**Background**

We supply technical schools with automation teaching benches. Each bench needs a small robot that students can stand beside, watch and repair. We want a three-axis desktop arm with parallel links and a suction cup, which moves parts between trays on the bench. We supply the control box, which holds the motor drivers, controller and stop button.

**Goals**

- Carry 0.5 kg at up to 340 mm from the base axis, with the cup level everywhere.
- Pick from the bench surface itself, over a ring at least 70 mm wide that ends at the rated reach.
- Turn through at least 280 degrees about the vertical.
- Move at 160 deg/s about the vertical and 180 deg/s in the arm's two driven axes.
- Return to a taught place within 1 mm.
- Let a school technician replace any drive with hand tools.

**Constraints**

- 400 a year.
- Mass 6 kg at most, so that one person can carry it between rooms.
- The base must fit a 200 x 200 mm area of bench. Parts above it may overhang.
- It stands free, without screws into the bench, while it works with the rated load inside the rated reach.
- It runs on 24 V DC and 50 W in all. One lead joins it to the control box, through a 25-pin D-sub socket on the arm.
- A power cut must not make the cup drop its part at once, and must not damage the arm.
- It is used indoors, in dry and fairly clean rooms, for a few hours a day.
- It is a middle-priced product: far below an industrial arm, but sturdy enough for years of student use. Cost matters, though not before sturdiness.

---

**1. What the bench and the load ask**

The cup's lip lies 49 mm below the wrist axis and 69 mm ahead of it. With the shoulder axis 149 mm above the bench, a pick at 340 mm puts the wrist 271 mm out and 100 mm below the shoulder.

I allow about 0.5 kg for each link with its rods and 0.15 kg for wrist and cup. These masses are estimates.

- Shoulder, at 340 mm on the bench: the upper arm reaches 161 mm out. (0.5 + 0.15 + 0.46 + 0.24) kg x 9.81 x 0.161 m = 2.1 N m.
- Elbow, forearm level: (0.65 x 0.245 + 0.46 x 0.11) x 9.81 = 2.1 N m.
- Tipping: (0.5 x 340 + 0.15 x 310 + 0.46 x 216 + 0.48 x 80) / 5.6 kg = 63 mm from the axis, before the valve, board and covers behind the axis pull it back.

**2. All three motors ride on the turret**

The simple alternative puts the elbow's motor at the elbow. The shoulder then carries forearm, wrist and load at their full distance, (0.65 x 0.271 + 0.46 x 0.216 + 0.48 x 0.08) x 9.81 = 3.1 N m. The 0.6 kg motor adds 0.6 x 9.81 x 0.161 = 0.9 N m. That is 4.0 N m at rest, more than the 3.8 N m that the drive gives in motion, and the centre of gravity moves out by 0.6 x 161 / 5.6 = 17 mm.

So the elbow's motor sits on the shoulder line, opposite the shoulder's, and works through a crank and push rod. The base motor stands upright between the cheeks.

**3. Link lengths come from the bench ring**

The upper arm is 200 mm. The forearm is 245 mm, with its nose dropped 16 mm. The forearm may hang to 75 degrees below level, which sets the nearest bench pick at about 260 mm and gives a ring 80 mm wide. A 200 mm forearm would start at 280 mm and leave only 60 mm.

**4. Three parallelograms between the plates**

Every lever is 42 mm long and every rod is as long as its link between the pivots, so each loop is a true parallelogram.

- The push rod runs on the right, from the crank to a tail on the right forearm plate.
- The lower levelling rod runs on the left, from a fixed anchor to a rocker on the elbow shaft.
- The forearm rod runs in the middle, from the rocker to the wrist's lug.

The angle between the links stays within 42 to 150 degrees. The crank then stays at least 25 degrees from the push rod's line. A stalled drive puts 4.8 / 0.042 / sin 25° = 270 N on the rod, against 430 N static for its 5 x 13 x 4 bearings. A 30 mm lever would raise that to 380 N.

**5. One drive for all axes**

Each axis has a NEMA 17 stepper (0.5 N m, 1.7 A) on a 10:1 planetary gearbox. At 300 rpm the motor gives 0.4 x 10 x 0.96 = 3.8 N m at 180 deg/s, and 4.8 N m holding.

- Shoulder and elbow need 2.1 N m at rest, and an estimated 2.5 N m at most with a 180 deg/s² ramp.
- The base needs about 0.4 N m to accelerate the rated load with the same ramp. It keeps the same unit, but without the brake that the arm motors need: only 13 mm is free between its top and the upper arm, too little for a usual one. So a braked spare fits the two arm axes only.

Steppers also suit the socket. Motor phases, supply, pump, valve, sensors, tool signals and run permit take 21 of the 25 pins, before the supply's return and the brakes' feed. Three encoders need at least six more. Each axis therefore homes on an M8 inductive sensor at one end of its travel.

**6. The turret needs its own bearing**

The gearbox's output bearings lie within a 12 mm flange, so their play would grow at least 340 / 12 = 28 times at the cup. A four-point bearing, 50 x 66 x 8 mm, takes the tilt instead, and the shaft only turns the turret. Cap and retainer clamp the bearing's rings, with 0.3 mm left to hub and housing.

**7. Plates, shafts and preload**

The links are pairs of 3 mm 6061-T6 plates: 47 mm apart in the upper arm, 36 mm in the forearm, so that one folds inside the other. Stainless standoffs join them. Elbow and wrist turn on 8 mm stainless shafts in 8 x 16 x 5 flanged bearings. A wave washer under one circlip closes each stack with 40 N and takes up the end play.

**8. What happens when the current fails**

There are no brakes, so the arm falls, and a hand may be under it. Both arm motors need brakes that close without current, with a release for service, and the stop button must cut the brakes' current along with the motors'; mass and watts will rise. Their torque and leads are to be worked out: they must hold the loaded arm, yet not tip the free-standing base as they close. Rubber buffers stop the upright arm, the raised or hanging forearm and the folded elbow 2 or 3 degrees beyond their ranges; forward, the arm ends on the bench. The forearm rod lands on an 18 mm buffer on the elbow's sleeve, so its shank is 8 mm thick where the other rods are 4 mm. From its highest, 33° above level, a loaded forearm brings 2.1 x (sin 33° + sin 75°) = 3.2 J, less the drive's drag; I estimate yield at 1.3 J.

The release valve vents only with current, so the cup keeps its part until the vacuum leaks away. The 28 mm mouth holds 55 kPa x 616 mm² = 34 N, against 4.9 N of load.

**9. Leads and hose**

The D-sub socket, the board and the motors turn with the turret, so no lead crosses the base joint inside. The outside lead needs a slack loop on the bench. The 6 mm hose crosses shoulder, elbow and wrist in free loops; the tool lead crosses shoulder and elbow in the same way and ends on the forearm. The tightest is the hose at the wrist, 187 mm for an estimated need of 185 mm. Estimates can't settle so little slack, nor the hose's 248 mm for 238 at the elbow: both loops are to be tried over the joints' whole travel, and lengthened if they pull, before release.

**10. Making 400 a year**

No mould or die pays at this number.

- Milled from 6061 plate or bar: base plate, floor, cheeks, arm plates, levers, rods, wrist bracket. A rod's two seats are bored in one set-up, because their distance sets the forearm's angle or keeps the cup level.
- Turned: bearing housing and drive hubs (aluminium), base hub and stop posts (free-cutting steel), shafts, pins and standoffs (stainless), sleeves (brass).
- Laser-cut aluminium: bearing cap, retainer, tool plate.
- Laser-cut and bent 1 mm DC01, powder-coated: five covers. The arm covers have 0.25 mm of play beside each plate, and the M3 screws get 3.8 mm holes, for the bends' scatter.
- Bought: geared steppers, bearings, pump, valve, sensors, sprung cup holder, connectors, screws.

**11. Assembly**

1. Fit bearings into rods, plates, rocker and wrist; press pins into the levers.
2. Stack the arm on its two shafts from the right plate to the left, then add its covers.
3. Screw the arm drives to the cheeks and slide both into the hubs.
4. Add the floor with its upright motor, then the anchor, slewing bearing and retainer.
5. Screw the turret to the base plate from below.
6. Fit sensors, pump, valve, board, leads and covers, then the suction head.

For service, each upper-arm plate has a hole and a notch. As the arm swings through 90 degrees they uncover all four screws of a gearbox.

**12. Check against the brief**

- 0.5 kg at 340 mm: met on torque, 2.5 N m (estimated, at 180 deg/s²) of 3.8. The faster ramp below is still open.
- Cup level: met by the linkage; the play of its pivots is to be tested.
- Bench ring of 70 mm: met, 80 mm.
- Base turn of 280 degrees: met, 320.
- Speed: the base meets 160 deg/s, as its drive gives 180 and the 180 deg/s² ramp takes 160² / 180 = 142 of its 320 degrees. The arm axes reach 180 deg/s empty, at 720 deg/s², within 180² / 720 = 45 degrees of travel. Missed with the rated load: inside 340 mm the upper arm swings only from 90 to 37 degrees, so at 180 deg/s² the shoulder peaks at no more than √(180 x 53) = 98 deg/s and the forearm at 139. This ramp keeps the free-standing arm from tipping. The ballast named below must allow 610 deg/s², as √(610 x 53) = 180. That takes about 2.1 + 3.4 x 0.4 = 3.5 N m of the drive's 3.8, which is to be tested.
- Repeatability of 1 mm: missed if a place is approached from either side, as 15 arcmin of backlash is 1.5 mm at 340 mm. With approach from one side only, to be tested. I therefore have your controller end each move slowly and from that side.
- 6 kg: to be worked out with brakes and ballast. Without them the arm has 5.1 kg, which leaves 0.9 kg for both.
- 200 x 200 mm: met, 190 x 190, which fits even when it is set down 3 degrees askew.
- Standing free: to be tested. I estimate 69 mm from the axis for the moving load. The feet of a 180 mm base would be 80 mm out, only 11 mm beyond it; at 190 mm they are 85 mm out, which leaves 16 mm. Loaded at full stretch, beyond the rated reach, the weight lies about 90 mm out and the arm tips unless it is screwed down. I therefore have your controller keep the cup inside 340 mm while it holds a part. Inside that reach, weight and the faster ramp bring up to (3.0 + 2.3) N m / 58 N = 91 mm, still beyond the feet. With the arm at 6 kg it would be 5.3 / 67 = 79 mm, so ballast must fill what the brakes leave. That ballast, and whether the base stands up to brake stops, are to be worked out.
- 24 V and one D-sub: met, 23 of 25 pins with one each for the supply's return and the brakes' feed. 50 W: to be tested, as motor heat and the brakes decide it.
- Power cut: missed without the brakes, as the forearm rod yields at 1.3 J and a drop can bring 3.2 J, less drag. Holding time and drop are to be tested.
- Drive replacement: hand tools fit every screw, but the room for a key between the upper-arm plates is to be tested. The base drive is the slow one, since the slewing bearing and the floor must come off first.
- 400 a year: met by processes without moulds or dies.
- Dry, fairly clean rooms: met, with shielded or sealed bearings and made metal parts that are anodised, painted, blackened, brass or stainless.
- Years of student use, a few hours a day: not shown. The life of gearboxes, pivots, pump and hose is to be worked out, then proved by an endurance run.
- Students beside it: open. The driven links, rods and crank can pinch fingers, so a risk assessment must settle guards or a keep-out distance before release.
- Middle price: not costed. Parts and working hours are still to be priced.

The model that follows has neither the brakes nor the ballast yet. Please hold its release until both are in, the two hose loops have been tried and the risk assessment is done. Your controller gets the approach and the reach limit as settings with the model, and the new ramp once the ballast allows it. All three must be in before the first bench is delivered.

design.py (build123d, millimetres) builds the pieces and their assembly, and ends with product, the parts list, where each made piece names the folder of its shop programs. Its other words: bodies: what moves as one, the first standing still; joins: how the copies of a body hold; joints: a tree, each at 0 in the pose drawn; stops: copies that meet at the end of a range; loops: pins that close a linkage; couples: gears, screws, belts and cables; springs: their two ends; cables: drawn only; order: each copy with the way it comes from, and how far; show: about six seconds of the product at work; yearly: how many are made in a year; spec: the ratings, loads, sizes and flows of such a product; drives: what moves each axis; tools: tool points with their payload; unit: two parts of one bought reducer or screw. Part 1 of 3:

FILE: design.py
"""Three-axis desktop arm with parallel links and a suction cup."""
import math

from build123d import *


# Screws and fits
CLEAR = {3: 3.4, 4: 4.5}
PITCH = {3: 0.5, 4: 0.7, 5: 0.8, 8: 1.0, 12: 1.0}
SINK = {3: 6.72, 4: 8.96, 5: 11.2}  # heads of ISO 10642
PRESS, LIGHT_PRESS = 0.02, 0.01  # interference of dowels, pins and slewing ring, and of the bearings whose flanges are shut in
BOND = 0.02  # play of a seat that takes retaining compound
SLIP, GROUND_SLIP = 0.03, 0.01  # a turned and a ground shaft is so much under its hole
LEAD = 0.3  # lead-in chamfer
END_PLAY = 0.05  # inside bought units, and beside a bearing on its pin
STRETCH = 0.3  # a buffer's bore is so much under its seat, a bumper's stem so much over its hole
COVER_HOLE = 3.8  # for M3, with room for the bends' scatter

# Axes and links
SHOULDER_Z = 149
UPPER_L = 200
FORE_L, NOSE_DROP = 245, 16
LEVER_R = 42  # crank, tail, anchor, rocker and wrist lug alike
TAIL_ANGLE = 163  # on the forearm
ANCHOR_ANGLE, LUG_ANGLE = 140, 85  # from the horizontal
BASE_TURN, UPPER_ANGLE, FORE_ANGLE = 3, 83, -13
BASE_SWING, UPPER_HOME, UPPER_SWING = 160, 90, 90
FORE_HOME, ELBOW_OPEN, ELBOW_SWING = 33, 150, 108  # the forearm's highest angle, at its sensor; the widest angle between the links; the swing of each
HOME_OVERRUN, FOLD_OVERRUN = 3, 2  # from the end of a range to its buffer
RATED_RADIUS, GEAR_RATIO = 340, 10

# Base
BASE_W, BASE_T, BASE_R = 190, 6, 12
FOOT_D, FOOT_H, FOOT_PITCH, FOOT_WEB = 16, 8, 170, 4
BASE_TOP = FOOT_H + BASE_T
POST_D, POST_H, POST_TAP = 8, 15, 10  # the stop of each axis
POST_R, POST_ANGLE, HOME_LEAD = 52, 125, 13  # the base's post is its home target too: the sensor reaches it so many degrees before the stop screw

# Slewing bearing, thin-section four-point 50 x 66 x 8, and what holds it
SLEW_BORE, SLEW_D, SLEW_W, SLEW_Z = 50, 66, 8, 20
SLEW_INNER, SLEW_OUTER, SLEW_RELIEF = 53, 62, 0.5  # shoulders of the two rings
CLAMP_GAP = 0.3  # cap and retainer clamp the rings, not hub and housing
BASE_PILOT_D, BASE_PILOT_H, BASE_PCD, BASE_CLOCK = 20, 3, 33, 22.5
BASE_HUB_H = SLEW_Z + SLEW_W - CLAMP_GAP - BASE_TOP
BASE_SET_Z, BASE_SET_R, BASE_SET_BORE = (SLEW_Z - BASE_TOP) / 2, 14.5, 4.2  # set screw on the key, and where its thread starts
CAP_T, CAP_BORE = 3, 14
HOUSING_D, RETAINER_T = 88, 4
SPIGOT_D, SPIGOT_BORE, SPIGOT_H = 57, 54.5, 2
KEY_GAP, KEY_GAP_ANGLE = 5, 150  # lets a key through the retainer to that set screw
HOUSING_Z = SLEW_Z + CLAMP_GAP

# Turret
FLOOR_Z, FLOOR_T, FLOOR_R = 30, 6, 60
FLOOR_TOP = FLOOR_Z + FLOOR_T
DECK_REAR, DECK_FRONT, DECK_W = -70, -16, 131
CHEEK_Y, CHEEK_T, CHEEK_FRONT, CHEEK_REAR = 28, 8, 28, -56
CHEEK_OUT = CHEEK_Y + CHEEK_T
CHEEK_MID = CHEEK_Y + CHEEK_T / 2
CHEEK_TOP, CHEEK_CORNER = 24, 12  # above the shoulder line; the cut corner
CHEEK_STEP, CHEEK_STEP_X, CHEEK_KNEE = 16, -48, -9  # rear shoulder
LEDGE_W, LEDGE_TOP = 10, 108  # the right cheek reaches back under the D-sub
BOLT_X, CHEEK_SCREW_X, DOWEL_X = (-20, 20), (-48, 10), (-36, -8)  # along each cheek's foot
DOWEL_D, DOWEL_L, DOWEL_IN = 3, 10, 6
FOOT_TAP, EDGE_TAP = 12, 7  # depth of the M4 and M3 threads in a cheek's edges
HEAD_BORE_D, HEAD_BORE_H = 7.5, 5.5  # deep enough for a screw to leave its thread before its head meets the hub
FRONT_SCREW_Z = (55, 107)
ANCHOR_X, ANCHOR_Z, ANCHOR_W, ANCHOR_H = -42, 119, 18, 24  # its foot
ANCHOR_PITCH, ANCHOR_SUNK, ANCHOR_R, ANCHOR_TAP = 12, 1.5, 4, 11
ANCHOR_CLIP = (-41.5, 152)  # holds the tool lead below its loop
SENSOR_D, SENSOR_L, SENSOR_GAP = 8, 26, 0.6  # M8 x 1 inductive switch, which is sure of aluminium at 1; set by its thread
SHOULDER_SENSOR = (-40, 157)
BUFFER_D, BUFFER_L, HEEL_REACH = 12, 6, 34  # sleeves on the cheeks' posts, and where the upper arm's heel meets one
ELBOW_BUFFER_D = 18  # on the elbow's long sleeve, for the forearm rod
BUMPER_D, BUMPER_H, BUMPER_HOLE, BUMPER_STEM_L = 6, 3, 3, 3  # on the crank, for the upper arm's first standoff

# Geared stepper: NEMA 17 on a 42 mm planetary gearbox
FRAME, FRAME_CUT, STACK_CUT, MOTOR_PITCH = 42, 4.5, 7, 31
FLANGE_D, FLANGE_L, TUBE_D, TUBE_L, ADAPTER_L = 42, 12, 40, 23, 7
BELL_L, STACK_L, REAR_BELL_L = 8, 22, 10
GEARBOX_L = FLANGE_L + TUBE_L + ADAPTER_L
MOTOR_END = GEARBOX_L + BELL_L + STACK_L + REAR_BELL_L
PILOT_D, PILOT_H, FACE_PCD, FACE_TAP = 25, 2, 35, 9
SHAFT_D, SHAFT_L = 8, 24
KEY_W, KEY_L, KEY_TOP, KEYWAY_TOP = 3, 14, 5.2, 5.4  # DIN 6885 key
RING_D, SUN_D, PLANET_W, PLANET_Z = 32.4, 3.6, 10, 20  # pitch circles of 108 and 12 teeth, module 0.3
ROTOR_D, ROTOR_SHAFT_D, JOURNAL_D = 26, 5, 22
LEAD_OUT = 22  # the motor's grommet, from its axis
STRAP_W, STRAP_T, STRAP_BULGE, STRAP_BULGE_R = 4, 1.1, 2, 8  # the cable tie that holds its wires on the flange

# Drive hubs
HUB_D, HUB_L, HUB_PCD = 30, 13, 23
HUB_NOSE_D, HUB_NOSE_L, HUB_PILOT_L = 15, 4, 2

# Ball bearings: bore, outside, width, flange diameter, flange thickness
PIVOT_BEARING = (8, 16, 5, 18, 1.1)  # F688ZZ
ROD_BEARING = (5, 13, 4)  # 695ZZ, 430 N static; a stalled drive puts 270 N on the push rod at most
HUB_BEARING = (15, 21, 4, 23, 0.8)  # F6702ZZ

# Arm plates
PLATE_T, UPPER_Y, FORE_Y = 3, 23.5, 18  # inner faces
UPPER_OUT, FORE_OUT = UPPER_Y + PLATE_T, FORE_Y + PLATE_T
HEAD_R, HEAD_OFFSET, SLOT_W, PLATE_W = 31, 10, 22, 60
UPPER_FRONT, UPPER_BOSS_R, UPPER_HEEL, UPPER_EAR = -2.5, 18, 12, 198
UPPER_SLOT_U, UPPER_SLOT_L = (63, 147), 68
ACCESS_AT, ACCESS_D, ACCESS_NOTCH_R = (0, FACE_PCD / 2), 8, 5  # as the arm swings, this hole and a notch opposite pass all four screws of a gearbox, head and all
UPPER_TIES, UPPER_COVER_TIES = ((45, 2.5), (155, 2.5)), ((55, 53.5), (145, 53.5))
UPPER_CLIPS = ((44, 43.5), (105, 43.5), (186, 43.5))
FORE_BOTTOM, FORE_EAR, FORE_CORNER, FORE_CHIN, NOSE_R, TAIL_R = -10, 1.5, 224, 216, 17, 7.5
FORE_SLOT_U, FORE_SLOT_L, FORE_SLOT_V = (70, 173), 83, 21
FORE_TIES, FORE_COVER_TIES = ((37, -5), (181, -5)), ((62, 46.5), (156, 46.5))
FORE_CLIPS = ((28, 36.5), (121, 36.5), (204, 36.5))
TIE_D, TIE_TAP = 6, 8

# Levers, rods, pins and shafts
LEVER_T, LEVER_EYE_R, LEVER_Y = 5, 7, 4
ROD_T, ROD_W, ROD_EYE_R = 4, 10, 9
FORE_ROD_W, FORE_ROD_KNEE = 8, ((41, 2.5), (58, 0), (160, 0), (222, 8))  # it arches over the elbow's buffer and the forearm's front standoff, so that the forearm can hang steeply
FORE_ROD_T, EYE_RELIEF_D = 8, 30  # its shank stops a falling forearm and is thicker to the right; the eyes are spot-faced down to their bearings
ROCKER_HUB_T, ROCKER_HUB_R = 8, 11
PIN_D, PIN_SHANK_D, PIN_HEAD_D, PIN_HEAD_H, PIN_END = 5, 7, 9, 1, 1.2
COLLAR_D, COLLAR_L = 6.8, 2  # keeps a rod off its lever
E_GROOVE_D, E_CLIP_T, E_GROOVE_W = 4, 0.7, 0.75  # DIN 6799
SLEEVE_D, SPACER_PLAY = 10, 0.1
TAIL_SCREW_L, TAIL_HEAD_D, TAIL_HEAD_H = 16, 9, 1.5  # the thin tail is clamped, not pinned
PIVOT_D, PIVOT_END = 8, 1.2
C_GROOVE_D, C_CLIP_T, C_GROOVE_W = 7.6, 0.8, 0.9  # DIN 471
WAVE_D, WAVE_H, WAVE_FREE = 14, 0.8, 1.3  # a wave washer under one circlip closes each shaft's stack and preloads its bearings

# Wrist and suction cup; heights count from the wrist's axis
WRIST_W, WRIST_FRONT, WRIST_TOP, WRIST_R, LUG_R = 31, 54, -2, 12, 8.5
WRIST_GAP_END, WRIST_GAP_R = 18, 5  # floor of the fork
TOOL_T, TOOL_W, TOOL_REAR, STEM_X = 3, 26, 22, 69
TOOL_SCREW_X, TOOL_SCREW_PITCH = (29, 44), 13
GUIDE_D, GUIDE_L, GUIDE_Z, NUT_AF, NUT_H = 12, 20, -6.5, 18, 4
STEM_D, STROKE, SPRING_L, SPRING_D, SPRING_WIRE, SPRING_TURNS = 6, 10, 16, 9.5, 0.6, 6
FITTING_AF, FITTING_H, BARB_HEX_AF, BARB_HEX_H, BARB_L = 14, 7.5, 8, 3, 13
CUP_D, CUP_NECK_D, CUP_NECK_H, CUP_WAIST_D, CUP_H = 30, 18, 8, 20, 19
CUP_TOP = GUIDE_Z - SPRING_L - FITTING_H
HOSE_D, HOSE_BORE, HOSE_HOLE = 6, 4, 8
NOZZLE_D, NIPPLE_D, NIPPLE_BARB_D, CUP_STRETCH = 4.6, 8, 11, 0.9  # hose and cup are stretched over them

# Covers, of 1 mm sheet
SHEET_T, BEND_R = 1, 1.5
EDGE_BREAK = 0.2  # brushed on all cut edges but those of round holes
CHANNEL_H, CHANNEL_CORNER, CHANNEL_EDGE = 15.5, 4, 4.5  # the screws stand so far from the flange's edge
CHANNEL_PLAY = 0.25  # beside each plate, for the powder and the bends' scatter
UPPER_CHANNEL_Y, FORE_CHANNEL_Y = UPPER_OUT + CHANNEL_PLAY, FORE_OUT + CHANNEL_PLAY  # inner faces of the flanges
UPPER_COVER, FORE_COVER = (35, 165), (34, 188)
UPPER_HOSE_U, FORE_HOSE_U, HOSE_SLOT_L = (47, 153), (49, 172), 16
COVER_Y, COVER_REAR, COVER_CHAMFER, COVER_FRONT_TOP = 70, -73, 15, 122
SKIRT_Z, SKIRT_X, CREASE_Z, COVER_TOP, COVER_TOP_X = 21, -38, 116, 170, -62
WING_X, WING_Y, WING_R, NOTCH_DROP, SLOPE_X, SLOPE_Z = -28, 33, 5, 3.5, -10, 140
TAB_X, TAB_W, TAB_L, TAB_SCREW_Y = -27, 12, 13, 62.5
LAP_W, LAP_TOP, LAP_SCREW_X, LAP_SCREW_Z = 15, 113, -64, (32, 108)
CLINCH_HOLE = 4.2
SWITCH_AT, SWITCH_CUT = (-47, 46), (8.8, 13.6)  # KCD11 rocker
PORT_W, PORT_Z = 16, (36, 108.5)
HOSE_OUTLET = (-35, 62)
CLIP_W, CLIP_REACH, CLIP_RISE, CLIP_T, TOOL_LEAD_D = 8, 8, 4.8, 2, 4

# Connector board, on the right cheek; places count from its lower rear corner
BOARD_AT, BOARD_L, BOARD_H, BOARD_T, BOARD_R, BOARD_LIFT = (-70, 37), 80, 78, 1.6, 1, 6
BOARD_TOP = -CHEEK_OUT - BOARD_LIFT - BOARD_T
BOARD_HOLES = ((74, 23), (74, 71))
DSUB_AT, JACK_AT, DSUB_RISE, JACK_RISE = 44, 8, 6.3, 6.5  # room for a 56 mm hood beside a 12 mm plug
DSUB_PITCH, DSUB_SPAN, DSUB_LUG_X, DSUB_LUG_T = 2.77, 47.04, 9.12, 2.5  # DB-25
DSUB_LUGS = [(DSUB_LUG_X, DSUB_AT + side * DSUB_SPAN / 2) for side in (-1, 1)]
JACK_LEGS = ((12.2, JACK_AT, 90), (6.2, JACK_AT, 90), (9.2, JACK_AT - 4.7, 0))  # slots: place and angle
JST = {"XH": (2.5, 5.8, 7, 10), "PH": (2, 4.5, 6, 8)}  # pitch, the header's width and height, and the height with its plug
JST_AMPS = {"XH": 3, "PH": 2}
# Only like loads share a kind of plug: the four-core tool lead has a fifth, empty way, and the switch has the smaller series
CONNECTORS = {"Five-way": ("XH", 5), "Four-way": ("XH", 4), "Three-way": ("XH", 3), "Two-way": ("XH", 2), "Small two-way": ("PH", 2)}
HEADERS = {"base motor": (33, 70, "Four-way"), "shoulder motor": (47, 70, "Four-way"), "elbow motor": (61, 70, "Four-way"), "tool": (32, 52, "Five-way"),
           "shoulder home": (51, 52, "Three-way"), "elbow home": (62, 52, "Three-way"), "base home": (73, 52, "Three-way"),
           "switch": (30, 35, "Small two-way"), "valve": (41, 35, "Two-way"), "pump": (53, 35, "Two-way")}

# Pump and valve, on the left cheek
PUMP_D, PUMP_L, PUMP_X, PUMP_Z, PUMP_PORT, NOZZLE_L = 27, 54, -2, 68, 6, 8
PUMP_BAND_T, PUMP_BAND_W, PUMP_BAND_Z, PUMP_EAR = 2, 10, 74, 22
PUMP_Y = CHEEK_OUT + PUMP_BAND_T + PUMP_D / 2
VALVE_X, VALVE_Z, VALVE_W, VALVE_H, VALVE_PITCH = -40, 84, 14, 28, 22
VALVE_Y = PUMP_Y - PUMP_PORT

UP = (Align.CENTER, Align.CENTER, Align.MIN)
DOWN = (Align.CENTER, Align.CENTER, Align.MAX)


def polar(r, angle, centre=(0, 0)):
    return (centre[0] + r * math.cos(math.radians(angle)), centre[1] + r * math.sin(math.radians(angle)))


def angle_of(point):
    return math.degrees(math.atan2(point[1], point[0]))


def bolt_circle(d, start=0):
    return [polar(d / 2, start + 90 * k) for k in range(4)]


def tangents(a, ra, b, rb):
    """The corners of the trapezium between two circles' common tangents."""
    way = math.degrees(math.atan2(b[1] - a[1], b[0] - a[0]))
    spread = math.degrees(math.acos((ra - rb) / math.dist(a, b)))
    return [polar(ra, way - spread, a), polar(rb, way - spread, b), polar(rb, way + spread, b), polar(ra, way + spread, a)]


def lever_shape(a, ra, b, rb):
    """Adds two circles and the web between them to the open sketch."""
    Polygon(*tangents(a, ra, b, rb), align=None)
    for centre, r in ((a, ra), (b, rb)):
        with Locations(centre):
            Circle(r)


def round_off(sketch, *corners):
    """Fillets the corner of the open sketch that lies nearest each (x, y, radius)."""
    for x, y, r in corners:
        fillet(sketch.vertices().sort_by_distance((x, y, 0))[0], r)


def turned(*outline):
    """A half section through (diameter, z) points, to revolve about z."""
    with BuildSketch(Plane.XZ) as section:
        Polygon(*[(d / 2, z) for d, z in outline], align=None)
    return section.sketch


def facing(points, z, up=True):
    """Places on a face at height z that looks up or down."""
    return [Location((*p, z), (0 if up else 180, 0, 0)) for p in points]


def through(points, d):
    with Locations(*points):
        Hole(d / 2)


def seat(places, d, depth=None):
    """A reamed or bored hole with its lead-in."""
    with Locations(*places):
        CounterSinkHole(d / 2, d / 2 + LEAD, depth, 90)


def countersunk(places, m, depth):
    with Locations(*places):
        CounterSinkHole(CLEAR[m] / 2, SINK[m] / 2, depth, 90)


def tapped(places, m, depth):
    """A blind thread, drilled three pitches deeper."""
    with Locations(*places):
        Cylinder(m / 2, depth, align=DOWN, mode=Mode.SUBTRACT)
        Cylinder((m - PITCH[m]) / 2, depth + 3 * PITCH[m], align=DOWN, mode=Mode.SUBTRACT)


def hexagon(af, z, height, mode=Mode.ADD):
    with BuildSketch(Plane.XY.offset(z)) as flats:
        RegularPolygon(af / 2, 6, major_radius=False)
    extrude(flats.sketch, amount=height, mode=mode)


def motor_square(cut):
    """The motor's frame with its corners cut, standing on one of them."""
    with BuildSketch() as square:
        Rectangle(FRAME, FRAME, rotation=45)
        chamfer(square.vertices(), cut)
    return square.sketch


def keyway(z0, z1):
    with Locations((KEYWAY_TOP / 2, 0, z0)):
        Box(KEYWAY_TOP, KEY_W, z1 - z0, align=UP, mode=Mode.SUBTRACT)


FEET = [(x * FOOT_PITCH / 2, y * FOOT_PITCH / 2) for x in (-1, 1) for y in (-1, 1)]
HUB_SCREWS, CAP_SCREWS = bolt_circle(BASE_PCD, BASE_CLOCK), bolt_circle(BASE_PCD, -BASE_CLOCK)
BASE_POST, STOP_SCREW, BASE_SENSOR = (polar(POST_R, POST_ANGLE + turn) for turn in (0, 180, 180 - HOME_LEAD))
BASE_SCREWS = [*HUB_SCREWS, BASE_POST]
BOLTS, CHEEK_SCREWS, DOWELS = ([(x, side * CHEEK_MID) for side in (-1, 1) for x in xs] for xs in (BOLT_X, CHEEK_SCREW_X, DOWEL_X))
TAB_SCREWS = [(TAB_X, side * TAB_SCREW_Y) for side in (-1, 1)]
TOOL_SCREWS = [(x, side * TOOL_SCREW_PITCH / 2) for x in TOOL_SCREW_X for side in (-1, 1)]
SHOULDER = (0, SHOULDER_Z)
ELBOW = polar(UPPER_L, UPPER_ANGLE, SHOULDER)
NOSE = (FORE_L, -NOSE_DROP)
FORE_ROD_L = math.hypot(*NOSE)
FORE_ROD_ANGLE = FORE_ANGLE - math.degrees(math.atan2(NOSE_DROP, FORE_L))
WRIST = polar(FORE_ROD_L, FORE_ROD_ANGLE, ELBOW)
CRANK_ANGLE, ELBOW_ANGLE = FORE_ANGLE + TAIL_ANGLE, 180 - UPPER_ANGLE + FORE_ANGLE
TAIL, LUG, ROCKER_REAR = (polar(LEVER_R, angle) for angle in (TAIL_ANGLE, LUG_ANGLE, ANCHOR_ANGLE))
ANCHOR_PIN = polar(LEVER_R, ANCHOR_ANGLE, SHOULDER)
CRANK_HOME = FORE_HOME + TAIL_ANGLE
ELBOW_SENSOR = polar(LEVER_R, CRANK_HOME, SHOULDER)
HEEL = tangents((0, 0), UPPER_BOSS_R, (UPPER_HEEL, UPPER_FRONT + PLATE_W), 0)[3]
HEEL_STOP, CRANK_STOP = UPPER_HOME + HOME_OVERRUN + angle_of(HEEL), CRANK_HOME + HOME_OVERRUN
SHOULDER_POST = polar(HEEL_REACH, HEEL_STOP - 90, polar(UPPER_BOSS_R + BUFFER_D / 2, HEEL_STOP, SHOULDER))
ELBOW_POST = polar(ROD_EYE_R + BUFFER_D / 2, CRANK_STOP + 90, polar(LEVER_R, CRANK_STOP, SHOULDER))
FOLD_STOP = ELBOW_OPEN - ELBOW_SWING - FOLD_OVERRUN + TAIL_ANGLE - 180  # the crank's angle to the upper arm
BUMPER_AT = polar(TIE_D / 2 + BUMPER_H, 90, polar(math.hypot(*UPPER_TIES[0]), angle_of(UPPER_TIES[0]) - FOLD_STOP))
ANCHOR_SCREWS = [(ANCHOR_X, ANCHOR_Z + side * ANCHOR_PITCH / 2) for side in (-1, 1)]
ANCHOR_L = CHEEK_Y + ANCHOR_SUNK - LEVER_Y
BOARD_POSTS = [(BOARD_AT[0] + x, BOARD_AT[1] + z) for x, z in (*BOARD_HOLES, *DSUB_LUGS)]
VALVE_SCREWS = [(VALVE_X + side * VALVE_PITCH / 2, VALVE_Z) for side in (-1, 1)]
PUMP_SCREW = (PUMP_X - PUMP_EAR, PUMP_BAND_Z)
ELBOW_GRIP, WRIST_GRIP = 2 * UPPER_OUT + WAVE_H, 2 * FORE_OUT + WAVE_H  # between the circlips
LUG_COLLAR_L = WRIST_W / 2 - LEVER_T - ROD_T / 2
PIVOT_WASHER_L = UPPER_Y - FORE_OUT - PIVOT_BEARING[4]
SLEEVE_END = FORE_OUT + PIVOT_BEARING[4] - PIVOT_BEARING[2]
ROCKER_Y = LEVER_Y + LEVER_T
SHORT_SLEEVE_L = SLEEVE_END - LEVER_Y - ROCKER_HUB_T - PIVOT_BEARING[4]
LONG_SLEEVE_L = SLEEVE_END + LEVER_Y - PIVOT_BEARING[4]
HUB_SHIM_L = 0.3
ELBOW_HUB_Y = -UPPER_OUT - HUB_BEARING[4] + HUB_BEARING[2] + HUB_SHIM_L
CRANK_Y = ELBOW_HUB_Y + HUB_L
PUSH_ROD_Y, LOWER_ROD_Y, FORE_ROD_Y = CRANK_Y - COLLAR_L - ROD_T, ROCKER_Y + COLLAR_L, -ROD_T / 2  # their right faces
TAIL_SPACER_L = FORE_Y + PUSH_ROD_Y


# ---- Base and slewing bearing

def base_outline():
    with BuildSketch() as outline:
        RectangleRounded(BASE_W, BASE_W, BASE_R)
    return outline.sketch


def make_base_plate():
    with BuildPart() as plate:
        extrude(base_outline(), amount=BASE_T)
        seat(facing([(0, 0)], BASE_T), BASE_PILOT_D)
        through(FEET, 4)
        countersunk(facing(BASE_SCREWS, 0, up=False), 4, BASE_T)
    return plate.part


def make_base_hub():
    shoulder, bore, pilot, ring = SLEW_Z - BASE_TOP, SHAFT_D, BASE_PILOT_D - SLIP, SLEW_BORE + PRESS
    with BuildPart() as hub:
        revolve(turned((bore, -BASE_PILOT_H), (pilot - 2 * LEAD, -BASE_PILOT_H), (pilot, LEAD - BASE_PILOT_H), (pilot, 0), (SLEW_INNER, 0), (SLEW_INNER, shoulder), (ring, shoulder),
                       (ring, BASE_HUB_H - LEAD), (ring - 2 * LEAD, BASE_HUB_H), (bore + 2 * LEAD, BASE_HUB_H), (bore, BASE_HUB_H - LEAD)), Axis.Z)
        keyway(-BASE_PILOT_H, BASE_HUB_H)
        through(HUB_SCREWS, 4)
        through(CAP_SCREWS, 3)
        with Locations(Location((SLEW_INNER / 2, 0, BASE_SET_Z), (0, 90, 0))):
            CounterBoreHole(4 / 2, BASE_SET_BORE / 2, SLEW_INNER / 2 - BASE_SET_R, SLEW_INNER / 2)
    return hub.part


def cap_outline():
    with BuildSketch() as outline:
        Circle(SLEW_INNER / 2)
        Circle(CAP_BORE / 2, mode=Mode.SUBTRACT)
    return outline.sketch


def make_bearing_cap():
    with BuildPart() as cap:
        extrude(cap_outline(), amount=CAP_T)
        countersunk(facing(CAP_SCREWS, CAP_T), 3, CAP_T)
    return cap.part


def make_bearing_housing():
    top, shoulder, spigot = FLOOR_Z - HOUSING_Z, SLEW_Z + SLEW_W - HOUSING_Z, SPIGOT_D - SLIP
    tip = top + SPIGOT_H - 0.2
    with BuildPart() as housing:
        revolve(turned((SLEW_D + 2 * LEAD, 0), (HOUSING_D, 0), (HOUSING_D, top), (spigot, top), (spigot, tip - LEAD), (spigot - 2 * LEAD, tip), (SPIGOT_BORE, tip),
                       (SPIGOT_BORE, shoulder + SLEW_RELIEF), (SLEW_OUTER, shoulder + SLEW_RELIEF), (SLEW_OUTER, shoulder), (SLEW_D, shoulder), (SLEW_D, LEAD)), Axis.Z)
        through(BOLTS, CLEAR[4])
    return housing.part


def retainer_outline():
    with BuildSketch() as outline:
        Circle(HOUSING_D / 2)
        Circle(SLEW_OUTER / 2, mode=Mode.SUBTRACT)
        with Locations(polar(HOUSING_D / 2, KEY_GAP_ANGLE)):
            Rectangle(HOUSING_D / 2, KEY_GAP, rotation=KEY_GAP_ANGLE, mode=Mode.SUBTRACT)
    return outline.sketch


def make_bearing_retainer():
    with BuildPart() as ring:
        extrude(retainer_outline(), amount=RETAINER_T)
        countersunk(facing(BOLTS, 0, up=False), 4, RETAINER_T)
    return ring.part


def make_stop_post():
    with BuildPart() as post:
        Cylinder(POST_D / 2, POST_H, align=UP)
        chamfer(post.edges().filter_by(GeomType.CIRCLE), LEAD)
        tapped(facing([(0, 0)], 0, up=False), 4, POST_TAP)
    return post.part


# ---- Turret

def floor_outline():
    with BuildSketch() as outline:
        Circle(FLOOR_R)
        with Locations(((DECK_REAR + DECK_FRONT) / 2, 0)):
            Rectangle(DECK_FRONT - DECK_REAR, DECK_W)
        for side in (-1, 1):
            round_off(outline, (DECK_FRONT, side * (FLOOR_R - 2), 4.5), (DECK_FRONT, side * DECK_W / 2, 2), (DECK_REAR, side * DECK_W / 2, 4))
    return outline.sketch


def make_turret_floor():
    with BuildPart() as floor:
        extrude(floor_outline(), amount=FLOOR_T)
        seat(facing([(0, 0)], FLOOR_T), PILOT_D)
        Cylinder(SPIGOT_D / 2, SPIGOT_H, align=UP, mode=Mode.SUBTRACT)
        countersunk(facing(bolt_circle(FACE_PCD), SPIGOT_H, up=False), 4, FLOOR_T)
        countersunk(facing(CHEEK_SCREWS, 0, up=False), 4, FLOOR_T)
        through(BOLTS, CLEAR[4])
        seat(facing(DOWELS, FLOOR_T), DOWEL_D + SLIP)
        through(TAB_SCREWS, 3)
        through([STOP_SCREW], 4)
        through([BASE_SENSOR], SENSOR_D)
    return floor.part


def cheek_outline(left):
    top, step = SHOULDER_Z + CHEEK_TOP, SHOULDER_Z + CHEEK_STEP
    flat = CHEEK_FRONT - CHEEK_CORNER
    with BuildSketch() as outline:
        Polygon((CHEEK_REAR, FLOOR_TOP), (CHEEK_FRONT, FLOOR_TOP), (CHEEK_FRONT, top - CHEEK_CORNER), (flat, top), (-flat, top), (step - top - flat, step),
                (CHEEK_STEP_X, step), (CHEEK_REAR, SHOULDER_Z + CHEEK_KNEE), align=None)
        round_off(outline, (step - top - flat, step, 6), (CHEEK_STEP_X, step, 3))
        if not left:
            rear, root = CHEEK_REAR - LEDGE_W, LEDGE_TOP + LEDGE_W
            Polygon((rear, FLOOR_TOP), (CHEEK_REAR, FLOOR_TOP), (CHEEK_REAR, root), (rear, LEDGE_TOP), align=None)
            round_off(outline, (CHEEK_REAR, root, 6), (rear, LEDGE_TOP, 3))
    return outline.sketch


def cheek(left):
    """A cheek, drawn at its height in the turret. The left one's inner face is on top, the right one's below."""
    inner, mid = (CHEEK_T if left else 0), CHEEK_T / 2
    foot = lambda xs: [Location((x, FLOOR_TOP, mid), (90, 0, 0)) for x in xs]
    with BuildPart() as plate:
        extrude(cheek_outline(left), amount=CHEEK_T)
        seat(facing([SHOULDER], CHEEK_T - inner, up=not left), PILOT_D)
        with Locations(*facing([(x, SHOULDER_Z + z) for x, z in bolt_circle(FACE_PCD)], inner, up=left)):
            CounterBoreHole(CLEAR[4] / 2, HEAD_BORE_D / 2, HEAD_BORE_H)
        tapped(foot(BOLT_X + CHEEK_SCREW_X), 4, FOOT_TAP)
        seat(foot(DOWEL_X), DOWEL_D - PRESS, DOWEL_IN + 1)
        tapped([Location((CHEEK_FRONT, z, mid), (0, 90, 0)) for z in FRONT_SCREW_Z], 3, EDGE_TAP)
        if left:
            with BuildSketch(Plane.XY.offset(CHEEK_T)):
                with Locations((ANCHOR_X, ANCHOR_Z)):
                    RectangleRounded(ANCHOR_W + 0.1, ANCHOR_H + 0.1, ANCHOR_R - 0.5)
            extrude(amount=-ANCHOR_SUNK, mode=Mode.SUBTRACT)
            through(ANCHOR_SCREWS, CLEAR[4])
            through([*VALVE_SCREWS, PUMP_SCREW], 3)
        else:
            through(BOARD_POSTS, 3)
        through([SHOULDER_POST if left else ELBOW_POST], CLEAR[4])
        through([SHOULDER_SENSOR if left else ELBOW_SENSOR], SENSOR_D)
    return plate.part


def make_left_cheek():
    return cheek(left=True)


def make_right_cheek():
    return cheek(left=False)


def anchor_foot():
    with BuildSketch() as foot:
        with Locations((ANCHOR_X, ANCHOR_Z)):
            RectangleRounded(ANCHOR_W, ANCHOR_H, ANCHOR_R)
    return foot.sketch


def anchor_outline():
    with BuildSketch() as outline:
        add(anchor_foot())
        lever_shape((ANCHOR_X, ANCHOR_Z + ANCHOR_H / 2 - ANCHOR_R), ANCHOR_W / 2, ANCHOR_PIN, LEVER_EYE_R)
    return outline.sketch


def make_anchor():
    """The fixed point of the lower levelling loop: a blade on a foot that sits in the left cheek"""
    with BuildPart() as anchor:
        extrude(anchor_outline(), amount=-LEVER_T)
        extrude(anchor_foot(), amount=-ANCHOR_L)
        seat(facing([ANCHOR_PIN], 0), PIN_SHANK_D)
        through([ANCHOR_CLIP], 3)
        tapped(facing(ANCHOR_SCREWS, -ANCHOR_L, up=False), 4, ANCHOR_TAP)
    return anchor.part


def make_drive_hub():
    """Keyed to a gearbox's shaft. Its nose carries the upper arm, its pilot the crank."""
    nose, end = HUB_NOSE_D - SLIP, HUB_L + HUB_PILOT_L
    with BuildPart() as hub:
        revolve(turned((SHAFT_D + 2 * LEAD, -HUB_NOSE_L), (nose - 2 * LEAD, -HUB_NOSE_L), (nose, LEAD - HUB_NOSE_L), (nose, 0), (HUB_D, 0), (HUB_D, HUB_L), (nose, HUB_L),
                       (nose, end - LEAD), (nose - 2 * LEAD, end), (SHAFT_D, end), (SHAFT_D, LEAD - HUB_NOSE_L)), Axis.Z)
        keyway(-HUB_NOSE_L, end)
        through(bolt_circle(HUB_PCD, 45), 3)
        with Locations(Location((0, 0, HUB_L / 2), (0, 90, 0))):
            Cylinder(4 / 2, HUB_D, align=UP, mode=Mode.SUBTRACT)
    return hub.part


# ---- Arm

def upper_outline():
    rear, head = UPPER_FRONT + PLATE_W, (UPPER_L, HEAD_OFFSET)
    notch = ACCESS_D / 2 - ACCESS_AT[1] - ACCESS_NOTCH_R
    with BuildSketch() as outline:
        Polygon((0, UPPER_FRONT), (UPPER_EAR, UPPER_FRONT), (UPPER_EAR, rear), (UPPER_HEEL, rear), HEEL, align=None)
        Circle(UPPER_BOSS_R)
        with Locations(head):
            Circle(HEAD_R)
        round_off(outline, (UPPER_BOSS_R, UPPER_FRONT, 8), (UPPER_L - HEAD_R, UPPER_FRONT, 12), (UPPER_EAR, HEAD_OFFSET + HEAD_R, 4.5), (UPPER_EAR, rear, 4), (UPPER_HEEL, rear, 8))
        with Locations((0, notch)):
            Circle(ACCESS_NOTCH_R, mode=Mode.SUBTRACT)
        round_off(outline, (-ACCESS_NOTCH_R, notch, 2), (ACCESS_NOTCH_R, notch, 2))
        with Locations(*[(u, UPPER_FRONT + PLATE_W / 2) for u in UPPER_SLOT_U]):
            SlotOverall(UPPER_SLOT_L, SLOT_W, mode=Mode.SUBTRACT)
    return outline.sketch


def upper_plate(left):
    outer = lambda points: facing(points, 0 if left else PLATE_T, up=not left)
    with BuildPart() as plate:
        extrude(upper_outline(), amount=PLATE_T)
        countersunk(outer(UPPER_TIES), 3, PLATE_T)
        through(UPPER_COVER_TIES, CLEAR[3])
        through([ACCESS_AT], ACCESS_D)
        seat(outer([(UPPER_L, 0)]), PIVOT_D)
        if left:
            through([(0, 0)], HUB_NOSE_D)
            countersunk(outer(bolt_circle(HUB_PCD, 45)), 3, PLATE_T)
            through(UPPER_CLIPS, 3)
        else:
            seat(outer([(0, 0)]), HUB_BEARING[1] + BOND)
    return plate.part


def make_left_upper_plate():
    return upper_plate(left=True)


def make_right_upper_plate():
    return upper_plate(left=False)


def fore_outline(tail):
    top, head = FORE_BOTTOM + PLATE_W, (0, HEAD_OFFSET)
    brow = tangents(NOSE, NOSE_R, (FORE_CORNER, top), 0)[0]
    chin = tangents(NOSE, NOSE_R, (FORE_CHIN, FORE_BOTTOM), 0)[3]
    with BuildSketch() as outline:
        Polygon((FORE_EAR, FORE_BOTTOM), (FORE_CHIN, FORE_BOTTOM), chin, brow, (FORE_CORNER, top), (FORE_EAR, top), align=None)
        with Locations(NOSE):
            Circle(NOSE_R)
        with Locations(head):
            Circle(HEAD_R)
        if tail:
            lever_shape(head, HEAD_R, TAIL, TAIL_R)
        round_off(outline, (HEAD_R, FORE_BOTTOM, 12), (FORE_CHIN, FORE_BOTTOM, 12), (FORE_CORNER, top, 8), (FORE_EAR, HEAD_OFFSET + HEAD_R, 4.5), (FORE_EAR, top, 3))
        with Locations(*[(u, FORE_SLOT_V) for u in FORE_SLOT_U]):
            SlotOverall(FORE_SLOT_L, SLOT_W, mode=Mode.SUBTRACT)
    return outline.sketch


def fore_plate(left):
    outer = lambda points: facing(points, 0 if left else PLATE_T, up=not left)
    with BuildPart() as plate:
        extrude(fore_outline(tail=not left), amount=PLATE_T)
        countersunk(outer(FORE_TIES), 3, PLATE_T)
        through(FORE_COVER_TIES, CLEAR[3])
        seat(outer([(0, 0)]), PIVOT_BEARING[1] - LIGHT_PRESS)
        seat(outer([NOSE]), PIVOT_D)
        if left:
            through(FORE_CLIPS, 3)
        else:
            seat(outer([TAIL]), PIN_D)
    return plate.part


def make_left_forearm_plate():
    return fore_plate(left=True)


def make_right_forearm_plate():
    return fore_plate(left=False)


def standoff(length):
    with BuildPart() as tie:
        Cylinder(TIE_D / 2, length, align=UP)
        tapped([*facing([(0, 0)], length), *facing([(0, 0)], 0, up=False)], 3, TIE_TAP)
    return tie.part


def make_upper_standoff():
    return standoff(2 * UPPER_Y)


def make_forearm_standoff():
    return standoff(2 * FORE_Y)


def crank_outline():
    """Its leading flank ends in a flat for the bumper."""
    tip, pad = LEVER_R + LEVER_EYE_R, BUMPER_AT[1]
    with BuildSketch() as outline:
        lever_shape((0, 0), HUB_D / 2 + 1, (LEVER_R, 0), LEVER_EYE_R)
        Rectangle(tip, -pad, align=(Align.MIN, Align.MAX))
        round_off(outline, (tip, pad, 2), (LEVER_R - 2 * LEVER_EYE_R, pad, 10))
    return outline.sketch


def make_crank():
    with BuildPart() as crank:
        extrude(crank_outline(), amount=LEVER_T)
        seat(facing([(0, 0)], LEVER_T), HUB_NOSE_D)
        seat(facing([(LEVER_R, 0)], 0, up=False), PIN_SHANK_D)
        with Locations(Location((*BUMPER_AT, LEVER_T / 2), (90, 0, 0))):
            Cylinder(BUMPER_HOLE / 2, BUMPER_STEM_L + 0.5, align=DOWN, mode=Mode.SUBTRACT)
        through(bolt_circle(HUB_PCD, 45), CLEAR[3])
    return crank.part


def rocker_outline():
    with BuildSketch() as outline:
        lever_shape((0, 0), ROCKER_HUB_R + 1, LUG, LEVER_EYE_R)
        lever_shape((0, 0), ROCKER_HUB_R + 1, ROCKER_REAR, LEVER_EYE_R)
        round_off(outline, (*polar(2 * ROCKER_HUB_R, (LUG_ANGLE + ANCHOR_ANGLE) / 2), 6))
    return outline.sketch


def make_rocker():
    """Its hub stands to the left, out of the forearm rod's way."""
    with BuildPart() as rocker:
        extrude(rocker_outline(), amount=-LEVER_T)
        Cylinder(ROCKER_HUB_R, ROCKER_HUB_T, align=DOWN)
        seat([*facing([(0, 0)], 0), *facing([(0, 0)], -ROCKER_HUB_T, up=False)], PIVOT_BEARING[1] - LIGHT_PRESS, ROCKER_HUB_T)
        seat([*facing([ROCKER_REAR], 0), *facing([LUG], -LEVER_T, up=False)], PIN_SHANK_D, LEVER_T)
    return rocker.part


def rod_outline(length, width, knee=()):
    line = [(0, 0), *knee, (length, 0)]
    lower, upper = ([(x, y + side * width / 2) for x, y in line] for side in (-1, 1))
    with BuildSketch() as outline:
        Polygon(*lower, *upper[::-1], align=None)
        with Locations(line[0], line[-1]):
            Circle(ROD_EYE_R)
        round_off(outline, *[(x, side * width / 2, 10) for x in (ROD_EYE_R, length - ROD_EYE_R) for side in (-1, 1)], *[(*p, 20) for p in lower[1:-1] + upper[1:-1]])
    return outline.sketch


def rod(length, width, knee=(), shank=ROD_T):
    eyes = facing([(0, 0), (length, 0)], ROD_T)
    with BuildPart() as link:
        extrude(rod_outline(length, width, knee), amount=shank)
        if shank > ROD_T:
            with Locations(*eyes):
                Cylinder(EYE_RELIEF_D / 2, shank - ROD_T, align=UP, mode=Mode.SUBTRACT)
        seat(eyes, ROD_BEARING[1] + BOND)
    return link.part


def make_upper_rod():
    return rod(UPPER_L, ROD_W)


def make_forearm_rod():
    return rod(FORE_ROD_L, FORE_ROD_W, FORE_ROD_KNEE, FORE_ROD_T)


def wrist_outline():
    with BuildSketch() as outline:
        lever_shape((0, 0), WRIST_R, LUG, LUG_R)
        Polygon((0, -WRIST_R), (WRIST_FRONT, -WRIST_R), (WRIST_FRONT, WRIST_TOP), (WRIST_R, WRIST_TOP), tangents((0, 0), WRIST_R, LUG, LUG_R)[1], LUG, align=None)
        round_off(outline, (WRIST_R, WRIST_TOP, 5.5))
    return outline.sketch


def make_wrist_bracket():
    """A fork of two lugs on a bar that carries the tool plate."""
    with BuildPart() as bracket:
        extrude(wrist_outline(), amount=WRIST_W / 2, both=True)
        with BuildSketch(Plane.XZ):
            with Locations((WRIST_GAP_END, 0)):
                RectangleRounded(4 * WRIST_R, WRIST_W - 2 * LEVER_T, WRIST_GAP_R, align=(Align.MAX, Align.CENTER))
        extrude(amount=2 * LEVER_R, both=True, mode=Mode.SUBTRACT)
        seat([*facing([(0, 0)], WRIST_W / 2), *facing([(0, 0)], -WRIST_W / 2, up=False)], PIVOT_BEARING[1] - LIGHT_PRESS, WRIST_W)
        through([LUG], PIN_D)
        seat(facing([LUG], -WRIST_W / 2, up=False), PIN_SHANK_D, WRIST_W / 2)
        with Locations(*[Location((x, WRIST_TOP, z), (-90, 0, 0)) for x, z in TOOL_SCREWS]):
            Hole(4 / 2, WRIST_R + WRIST_TOP)
    return bracket.part


def tool_outline():
    with BuildSketch() as outline:
        with Locations(((TOOL_REAR + STEM_X) / 2, 0)):
            Rectangle(STEM_X - TOOL_REAR, TOOL_W)
        with Locations((STEM_X, 0)):
            Circle(TOOL_W / 2)
        round_off(outline, (TOOL_REAR, TOOL_W / 2, 2), (TOOL_REAR, -TOOL_W / 2, 2))
    return outline.sketch


def make_tool_plate():
    with BuildPart() as plate:
        extrude(tool_outline(), amount=TOOL_T)
        through(TOOL_SCREWS, CLEAR[4])
        through([(STEM_X, 0)], GUIDE_D + 0.3)
    return plate.part


def shaft_section(grip):
    """Half of a pivot shaft, from its middle. The circlip bears on its groove's outer flank."""
    d, groove = PIVOT_D - GROUND_SLIP, grip / 2 + C_CLIP_T - C_GROOVE_W
    end = groove + C_GROOVE_W + PIVOT_END
    return [(d, groove), (C_GROOVE_D, groove), (C_GROOVE_D, groove + C_GROOVE_W), (d, groove + C_GROOVE_W), (d, end - LEAD), (d - 2 * LEAD, end), (0, end)]


def pivot_shaft(grip):
    half = shaft_section(grip)
    with BuildPart() as shaft:
        revolve(turned(*[(d, -z) for d, z in half[::-1]], *half), Axis.Z)
    return shaft.part


def make_elbow_shaft():
    return pivot_shaft(ELBOW_GRIP)


def make_wrist_shaft():
    return pivot_shaft(WRIST_GRIP)


def pin_grip(collar):
    """From a pin's head to its E-clip."""
    return LEVER_T + collar + ROD_BEARING[2] + END_PLAY


def pin(collar, end):
    """Pressed into its lever up to the head, which lies under z = 0. A rod's bearing sits between its collar and an E-clip."""
    d, shank, shoulder, grip = PIN_D - SLIP, PIN_SHANK_D + PRESS, LEVER_T + collar, pin_grip(collar)
    with BuildPart() as stud:
        revolve(turned((0, -PIN_HEAD_H), (PIN_HEAD_D, -PIN_HEAD_H), (PIN_HEAD_D, 0), (shank, 0), (shank, LEVER_T), (COLLAR_D, LEVER_T + LEAD), (COLLAR_D, shoulder), (d, shoulder),
                       (d, grip), (E_GROOVE_D, grip), (E_GROOVE_D, grip + E_GROOVE_W), (d, grip + E_GROOVE_W), (d, end - LEAD), (d - 2 * LEAD, end), (0, end)), Axis.Z)
    return stud.part


PIN_L = pin_grip(COLLAR_L) + E_GROOVE_W + PIN_END


def make_rod_pin():
    return pin(COLLAR_L, PIN_L)


def make_lug_pin():
    """Its tip rests in the fork's other lug."""
    return pin(LUG_COLLAR_L, WRIST_W)


def sleeve(bore, outside, length):
    with BuildPart() as spacer:
        Cylinder(outside / 2, length, align=UP)
        Hole((bore + SPACER_PLAY) / 2)
    return spacer.part


def make_tail_spacer():
    """Wide on the plate, narrow on the bearing's inner ring."""
    with BuildPart() as spacer:
        Cylinder(COLLAR_D / 2, TAIL_SPACER_L, align=UP)
        Cylinder(TAIL_HEAD_D / 2, TAIL_SPACER_L / 2, align=UP)
        Hole((PIN_D + SPACER_PLAY) / 2)
    return spacer.part


def make_pivot_washer():
    return sleeve(PIVOT_D, SLEEVE_D, PIVOT_WASHER_L)


def make_short_sleeve():
    return sleeve(PIVOT_D, SLEEVE_D, SHORT_SLEEVE_L)


def make_long_sleeve():
    return sleeve(PIVOT_D, SLEEVE_D, LONG_SLEEVE_L)


# ---- Covers

def bent_strip(*line):
    """The section of bent sheet whose outer face runs through these points, with the metal on the left."""
    ways = [(Vector(b) - Vector(a)).normalized() for a, b in zip(line, line[1:])]
    lefts = [Vector(-w.Y, w.X) for w in ways]
    inner = [Vector(p) + (a + b) * (SHEET_T / (1 + a.dot(b))) for p, a, b in zip(line, lefts[:1] + lefts, lefts + lefts[-1:])]
    with BuildSketch() as section:
        Polygon(*line, *[(p.X, p.Y) for p in inner[::-1]], align=None)
        round_off(section, *[(p.X, p.Y, BEND_R) for p in inner[1:-1]], *[(*p, BEND_R + SHEET_T) for p in line[1:-1]])
    return section.sketch


def cut_edges(sheet):
    """The edges between a bent sheet's two skins and its outline, slots and windows."""
    faces = sheet.faces().sort_by(SortBy.AREA)
    skins, edges = list(faces[-2:]), []
    for skin in skins:
        for edge in skin.edges():
            other = next(f for f in faces if f != skin and edge in f.edges())
            if skin.normal_at(edge @ 0.5).get_angle(other.normal_at(edge @ 0.5)) > 1:
                edges += [] if edge.is_closed else [edge]
            elif other not in skins:
                skins.append(other)
    return edges


def channel(span, ties, inside, hose_holes, slotted):
    """A link's cover, along x, with the edges of its flanges at z = 0."""
    start, end = span
    half = inside + SHEET_T
    with BuildPart() as cover:
        extrude(Plane.YZ.offset(start) * bent_strip((half, 0), (half, CHANNEL_H), (-half, CHANNEL_H), (-half, 0)), amount=end - start, dir=(1, 0, 0))
        fillet(cover.edges().filter_by(Axis.Y).group_by(Axis.Z)[0], CHANNEL_CORNER)
        with BuildSketch(Plane.XZ):
            with Locations(*[(u, CHANNEL_EDGE) for u, _ in ties]):
                Circle(COVER_HOLE / 2)
        extrude(amount=half, both=True, mode=Mode.SUBTRACT)
        with BuildSketch(Plane.XY.offset(CHANNEL_H)):
            with Locations(*[(u, 0) for u in hose_holes]):
                if slotted:
                    SlotOverall(HOSE_SLOT_L, HOSE_HOLE)
                else:
                    Circle(HOSE_HOLE / 2)
        extrude(amount=-SHEET_T, mode=Mode.SUBTRACT)
        chamfer(cut_edges(cover), EDGE_BREAK)
    return cover.part


def make_upper_cover():
    return channel(UPPER_COVER, UPPER_COVER_TIES, UPPER_CHANNEL_Y, UPPER_HOSE_U, slotted=False)


def make_forearm_cover():
    return channel(FORE_COVER, FORE_COVER_TIES, FORE_CHANNEL_Y, FORE_HOSE_U, slotted=True)


COVER_FRONT = CHEEK_FRONT + SHEET_T
COVER_EDGE_Z = FLOOR_TOP + 0.5  # clear of the floor
RELIEF_W, RELIEF_Z = 1.5, FLOOR_TOP + SHEET_T + BEND_R + 1
SIDE_PLAN = ((COVER_FRONT, CHEEK_Y), (COVER_FRONT, COVER_Y - COVER_CHAMFER), (COVER_FRONT - COVER_CHAMFER, COVER_Y), (COVER_REAR, COVER_Y))
BACK_SECTION = ((WING_X, COVER_TOP), (COVER_TOP_X, COVER_TOP), (COVER_REAR, CREASE_Z), (COVER_REAR, SKIRT_Z))

def side_outline(front):
    """A side cover seen from the side, as far forward as front, without its tab."""
    with BuildSketch() as outline:
        Polygon((COVER_REAR, SKIRT_Z), (SKIRT_X, SKIRT_Z), (SKIRT_X, COVER_EDGE_Z), (front, COVER_EDGE_Z), (front, COVER_FRONT_TOP), (SLOPE_X, COVER_FRONT_TOP),
                (WING_X, SLOPE_Z), *BACK_SECTION[:3], align=None)
        round_off(outline, (SKIRT_X, SKIRT_Z, 4), (SKIRT_X, COVER_EDGE_Z, 2), (SLOPE_X, COVER_FRONT_TOP, 6), (WING_X, SLOPE_Z, 6), (WING_X, COVER_TOP, 2), (COVER_TOP_X, COVER_TOP, BEND_R + SHEET_T))
        with Locations((TAB_X, RELIEF_Z)):
            Rectangle(TAB_W + 2 * RELIEF_W, RELIEF_Z - FLOOR_TOP, align=(Align.CENTER, Align.MAX), mode=Mode.SUBTRACT)
    return outline.sketch


def side_cover(left):
    with BuildPart() as cover:
        extrude(bent_strip(*SIDE_PLAN), amount=COVER_TOP, dir=(0, 0, 1))
        extrude(Plane.XZ * side_outline(COVER_FRONT + 1), amount=COVER_Y + 1, both=True, mode=Mode.INTERSECT)
        tab = bent_strip((COVER_Y - TAB_L, FLOOR_TOP), (COVER_Y, FLOOR_TOP), (COVER_Y, RELIEF_Z))
        extrude(Plane.YZ.offset(TAB_X) * tab, amount=TAB_W / 2, both=True)
        with Locations((TAB_X, TAB_SCREW_Y, FLOOR_TOP)):
            Hole(COVER_HOLE / 2, 2 * SHEET_T)
        with Locations(*[Location((COVER_FRONT, CHEEK_MID, z), (0, 90, 0)) for z in FRONT_SCREW_Z]):
            Hole(COVER_HOLE / 2, SHEET_T)
        with BuildSketch(Plane.XZ.offset(-COVER_Y)):
            with Locations(*[(LAP_SCREW_X, z) for z in LAP_SCREW_Z[not left:]]):
                Circle(COVER_HOLE / 2)
            if not left:
                with Locations(SWITCH_AT):
                    Rectangle(*SWITCH_CUT)
        extrude(amount=SHEET_T, mode=Mode.SUBTRACT)
        chamfer(cut_edges(cover), EDGE_BREAK)
        if not left:
            mirror(about=Plane.XZ, mode=Mode.REPLACE)
    return cover.part


def make_left_cover():
    return side_cover(left=True)


def make_right_cover():
    return side_cover(left=False)


BACK_Y = COVER_Y - SHEET_T
LAP_ROOT = BACK_Y - SHEET_T - BEND_R - 1  # end of the bend's relief
PORT_Y = BOARD_TOP - DSUB_RISE
LAP_NUTS = [(1, z) for z in LAP_SCREW_Z] + [(-1, LAP_SCREW_Z[1])]


def make_rear_cover():
    with BuildPart() as cover:
        extrude(Plane.XZ * bent_strip(*BACK_SECTION), amount=BACK_Y, both=True)
        with Locations(*[(COVER_REAR, side * (LAP_ROOT + BACK_Y) / 2, SKIRT_Z) for side in (-1, 1)]):
            Box(4 * SHEET_T, BACK_Y - LAP_ROOT, LAP_TOP + RELIEF_W - SKIRT_Z, align=UP, mode=Mode.SUBTRACT)
        for side in (-1, 1):
            lap = [(COVER_REAR + LAP_W, side * BACK_Y), (COVER_REAR, side * BACK_Y), (COVER_REAR, side * LAP_ROOT)][::side]
            extrude(Plane.XY.offset(SKIRT_Z) * bent_strip(*lap), amount=LAP_TOP - SKIRT_Z, dir=(0, 0, 1))
        with Locations(*[Location((LAP_SCREW_X, side * BACK_Y, z), (-90 * side, 0, 0)) for side, z in LAP_NUTS]):
            Hole(CLINCH_HOLE / 2, SHEET_T)
        with BuildSketch(Plane.XY.offset(COVER_TOP)) as top:
            with Locations((WING_X, 0)):
                Rectangle(2 * (WING_X - COVER_TOP_X) + 2 * BEND_R, 2 * WING_Y)
            with Locations(HOSE_OUTLET):
                Circle(HOSE_HOLE / 2)
        extrude(amount=-NOTCH_DROP, mode=Mode.SUBTRACT)
        fillet(cover.edges().filter_by(Axis.Z).group_by(Axis.X)[-1].sort_by(Axis.Y)[1:3], WING_R)
        with BuildSketch(Plane.YZ.offset(COVER_REAR)):
            with Locations((PORT_Y, PORT_Z[0] + PORT_W / 2)):
                Circle(PORT_W / 2)
                Rectangle(PORT_W, PORT_Z[1] - PORT_Z[0] - PORT_W / 2, align=(Align.CENTER, Align.MIN))
        extrude(amount=SHEET_T, mode=Mode.SUBTRACT)
        chamfer(cut_edges(cover), EDGE_BREAK)
    return cover.part


def make_connector_board():
    with BuildPart() as board:
        with BuildSketch():
            RectangleRounded(BOARD_L, BOARD_H, BOARD_R, align=(Align.MIN, Align.MIN))
            with Locations(*[Location((x, y, 0), (0, 0, angle)) for x, y, angle in JACK_LEGS]):
                SlotOverall(3, 1, mode=Mode.SUBTRACT)
        extrude(amount=BOARD_T)
        through([*BOARD_HOLES, *DSUB_LUGS], 3.2)
    return board.part


# ---- Bought: the geared stepper, from its mounting face; the shaft points to -z. Teeth and bearings are left out, and the planets are one with their carrier

def make_gear_flange():
    with BuildPart() as flange:
        revolve(turned((SHAFT_D + 1, -PILOT_H), (PILOT_D - 2 * LEAD, -PILOT_H), (PILOT_D - SLIP, LEAD - PILOT_H), (PILOT_D - SLIP, 0), (FLANGE_D, 0),
                       (FLANGE_D, FLANGE_L - 0.5), (FLANGE_D - 1, FLANGE_L), (JOURNAL_D, FLANGE_L), (JOURNAL_D, 0), (SHAFT_D + 1, 0)), Axis.Z)
        with Locations(*bolt_circle(FACE_PCD)):
            Hole(4 / 2, FACE_TAP)
    return flange.part


MOTOR_SCREWS = bolt_circle(MOTOR_PITCH * math.sqrt(2))


def make_gear_housing():
    adapter = FLANGE_L + TUBE_L
    with BuildPart() as housing:
        with Locations((0, 0, FLANGE_L)):
            Cylinder(TUBE_D / 2, TUBE_L, align=UP)
        extrude(Plane.XY.offset(adapter) * motor_square(FRAME_CUT), amount=ADAPTER_L)
        with Locations((0, 0, FLANGE_L)):
            Cylinder(RING_D / 2, TUBE_L, align=UP, mode=Mode.SUBTRACT)
        Hole(JOURNAL_D / 2)
        with Locations(*facing(MOTOR_SCREWS, adapter - 3)):
            Cylinder(3, 6, align=UP, mode=Mode.SUBTRACT)
            with Locations((0, 0, 3)):
                Cylinder(2.7, 3, align=UP)
                Cylinder(1.3, 2, align=UP, mode=Mode.SUBTRACT)
    return housing.part


def make_gear_carrier():
    planet = (RING_D - SUN_D) / 2
    with BuildPart() as carrier:
        revolve(turned((0, -SHAFT_L), (SHAFT_D - 1, -SHAFT_L), (SHAFT_D - SLIP, 0.5 - SHAFT_L), (SHAFT_D - SLIP, END_PLAY), (JOURNAL_D - 0.06, END_PLAY), (JOURNAL_D - 0.06, FLANGE_L + END_PLAY),
                       (RING_D - 2, FLANGE_L + END_PLAY), (RING_D - 2, PLANET_Z), (0, PLANET_Z)), Axis.Z)
        with Locations((0, 0, PLANET_Z)), PolarLocations((SUN_D + planet) / 2, 3):
            Cylinder(planet / 2 - 0.1, PLANET_W, align=UP)
        with Locations((KEY_TOP, 0, 1 - SHAFT_L)):
            Box(KEY_W, KEY_W - 0.02, KEY_L, align=(Align.MAX, Align.CENTER, Align.MIN))
    return carrier.part


def make_motor_stator():
    stack, rear = GEARBOX_L + BELL_L, MOTOR_END - REAR_BELL_L
    with BuildPart() as stator:
        for z, length, cut in ((GEARBOX_L, BELL_L, FRAME_CUT), (stack, STACK_L, STACK_CUT), (rear, REAR_BELL_L, FRAME_CUT)):
            extrude(Plane.XY.offset(z) * motor_square(cut), amount=length)
        chamfer(stator.edges().group_by(Axis.Z)[-1] + stator.edges().group_by(Axis.Z)[0], 0.5)
        with Locations((0, 0, GEARBOX_L)):
            Cylinder(JOURNAL_D / 2, PILOT_H, align=DOWN)
        with Locations((0, 0, stack)):
            Cylinder(ROTOR_D / 2 + 0.2, STACK_L, align=UP, mode=Mode.SUBTRACT)
        Hole(ROTOR_SHAFT_D / 2)
        with Locations((0, 0, MOTOR_END)):
            Cylinder(4.5, 2, align=DOWN, mode=Mode.SUBTRACT)
        with Locations(*facing(MOTOR_SCREWS, MOTOR_END)):
            Cylinder(3, 2, align=DOWN, mode=Mode.SUBTRACT)
            with Locations((0, 0, -0.4)):
                Cylinder(2.6, 1.6, align=DOWN)
                Box(3, 0.7, 1, align=DOWN, mode=Mode.SUBTRACT)
                Box(0.7, 3, 1, align=DOWN, mode=Mode.SUBTRACT)
        with Locations((LEAD_OUT * math.cos(math.pi / 4), LEAD_OUT * math.sin(math.pi / 4), MOTOR_END - REAR_BELL_L / 2)):
            Box(2, 8, 4, rotation=(0, 0, 45), align=(Align.MAX, Align.CENTER, Align.CENTER))
    return stator.part


def make_motor_rotor():
    stack, shaft = GEARBOX_L + BELL_L + END_PLAY, ROTOR_SHAFT_D - 0.06
    rear, sun = stack + STACK_L - 2 * END_PLAY, PLANET_Z + PLANET_W + 1
    with BuildPart() as rotor:
        revolve(turned((0, PLANET_Z + 0.5), (SUN_D, PLANET_Z + 0.5), (SUN_D, sun), (shaft, sun), (shaft, stack), (ROTOR_D, stack), (ROTOR_D, rear), (shaft, rear),
                       (shaft, MOTOR_END - 2), (0, MOTOR_END - 2)), Axis.Z)
    return rotor.part
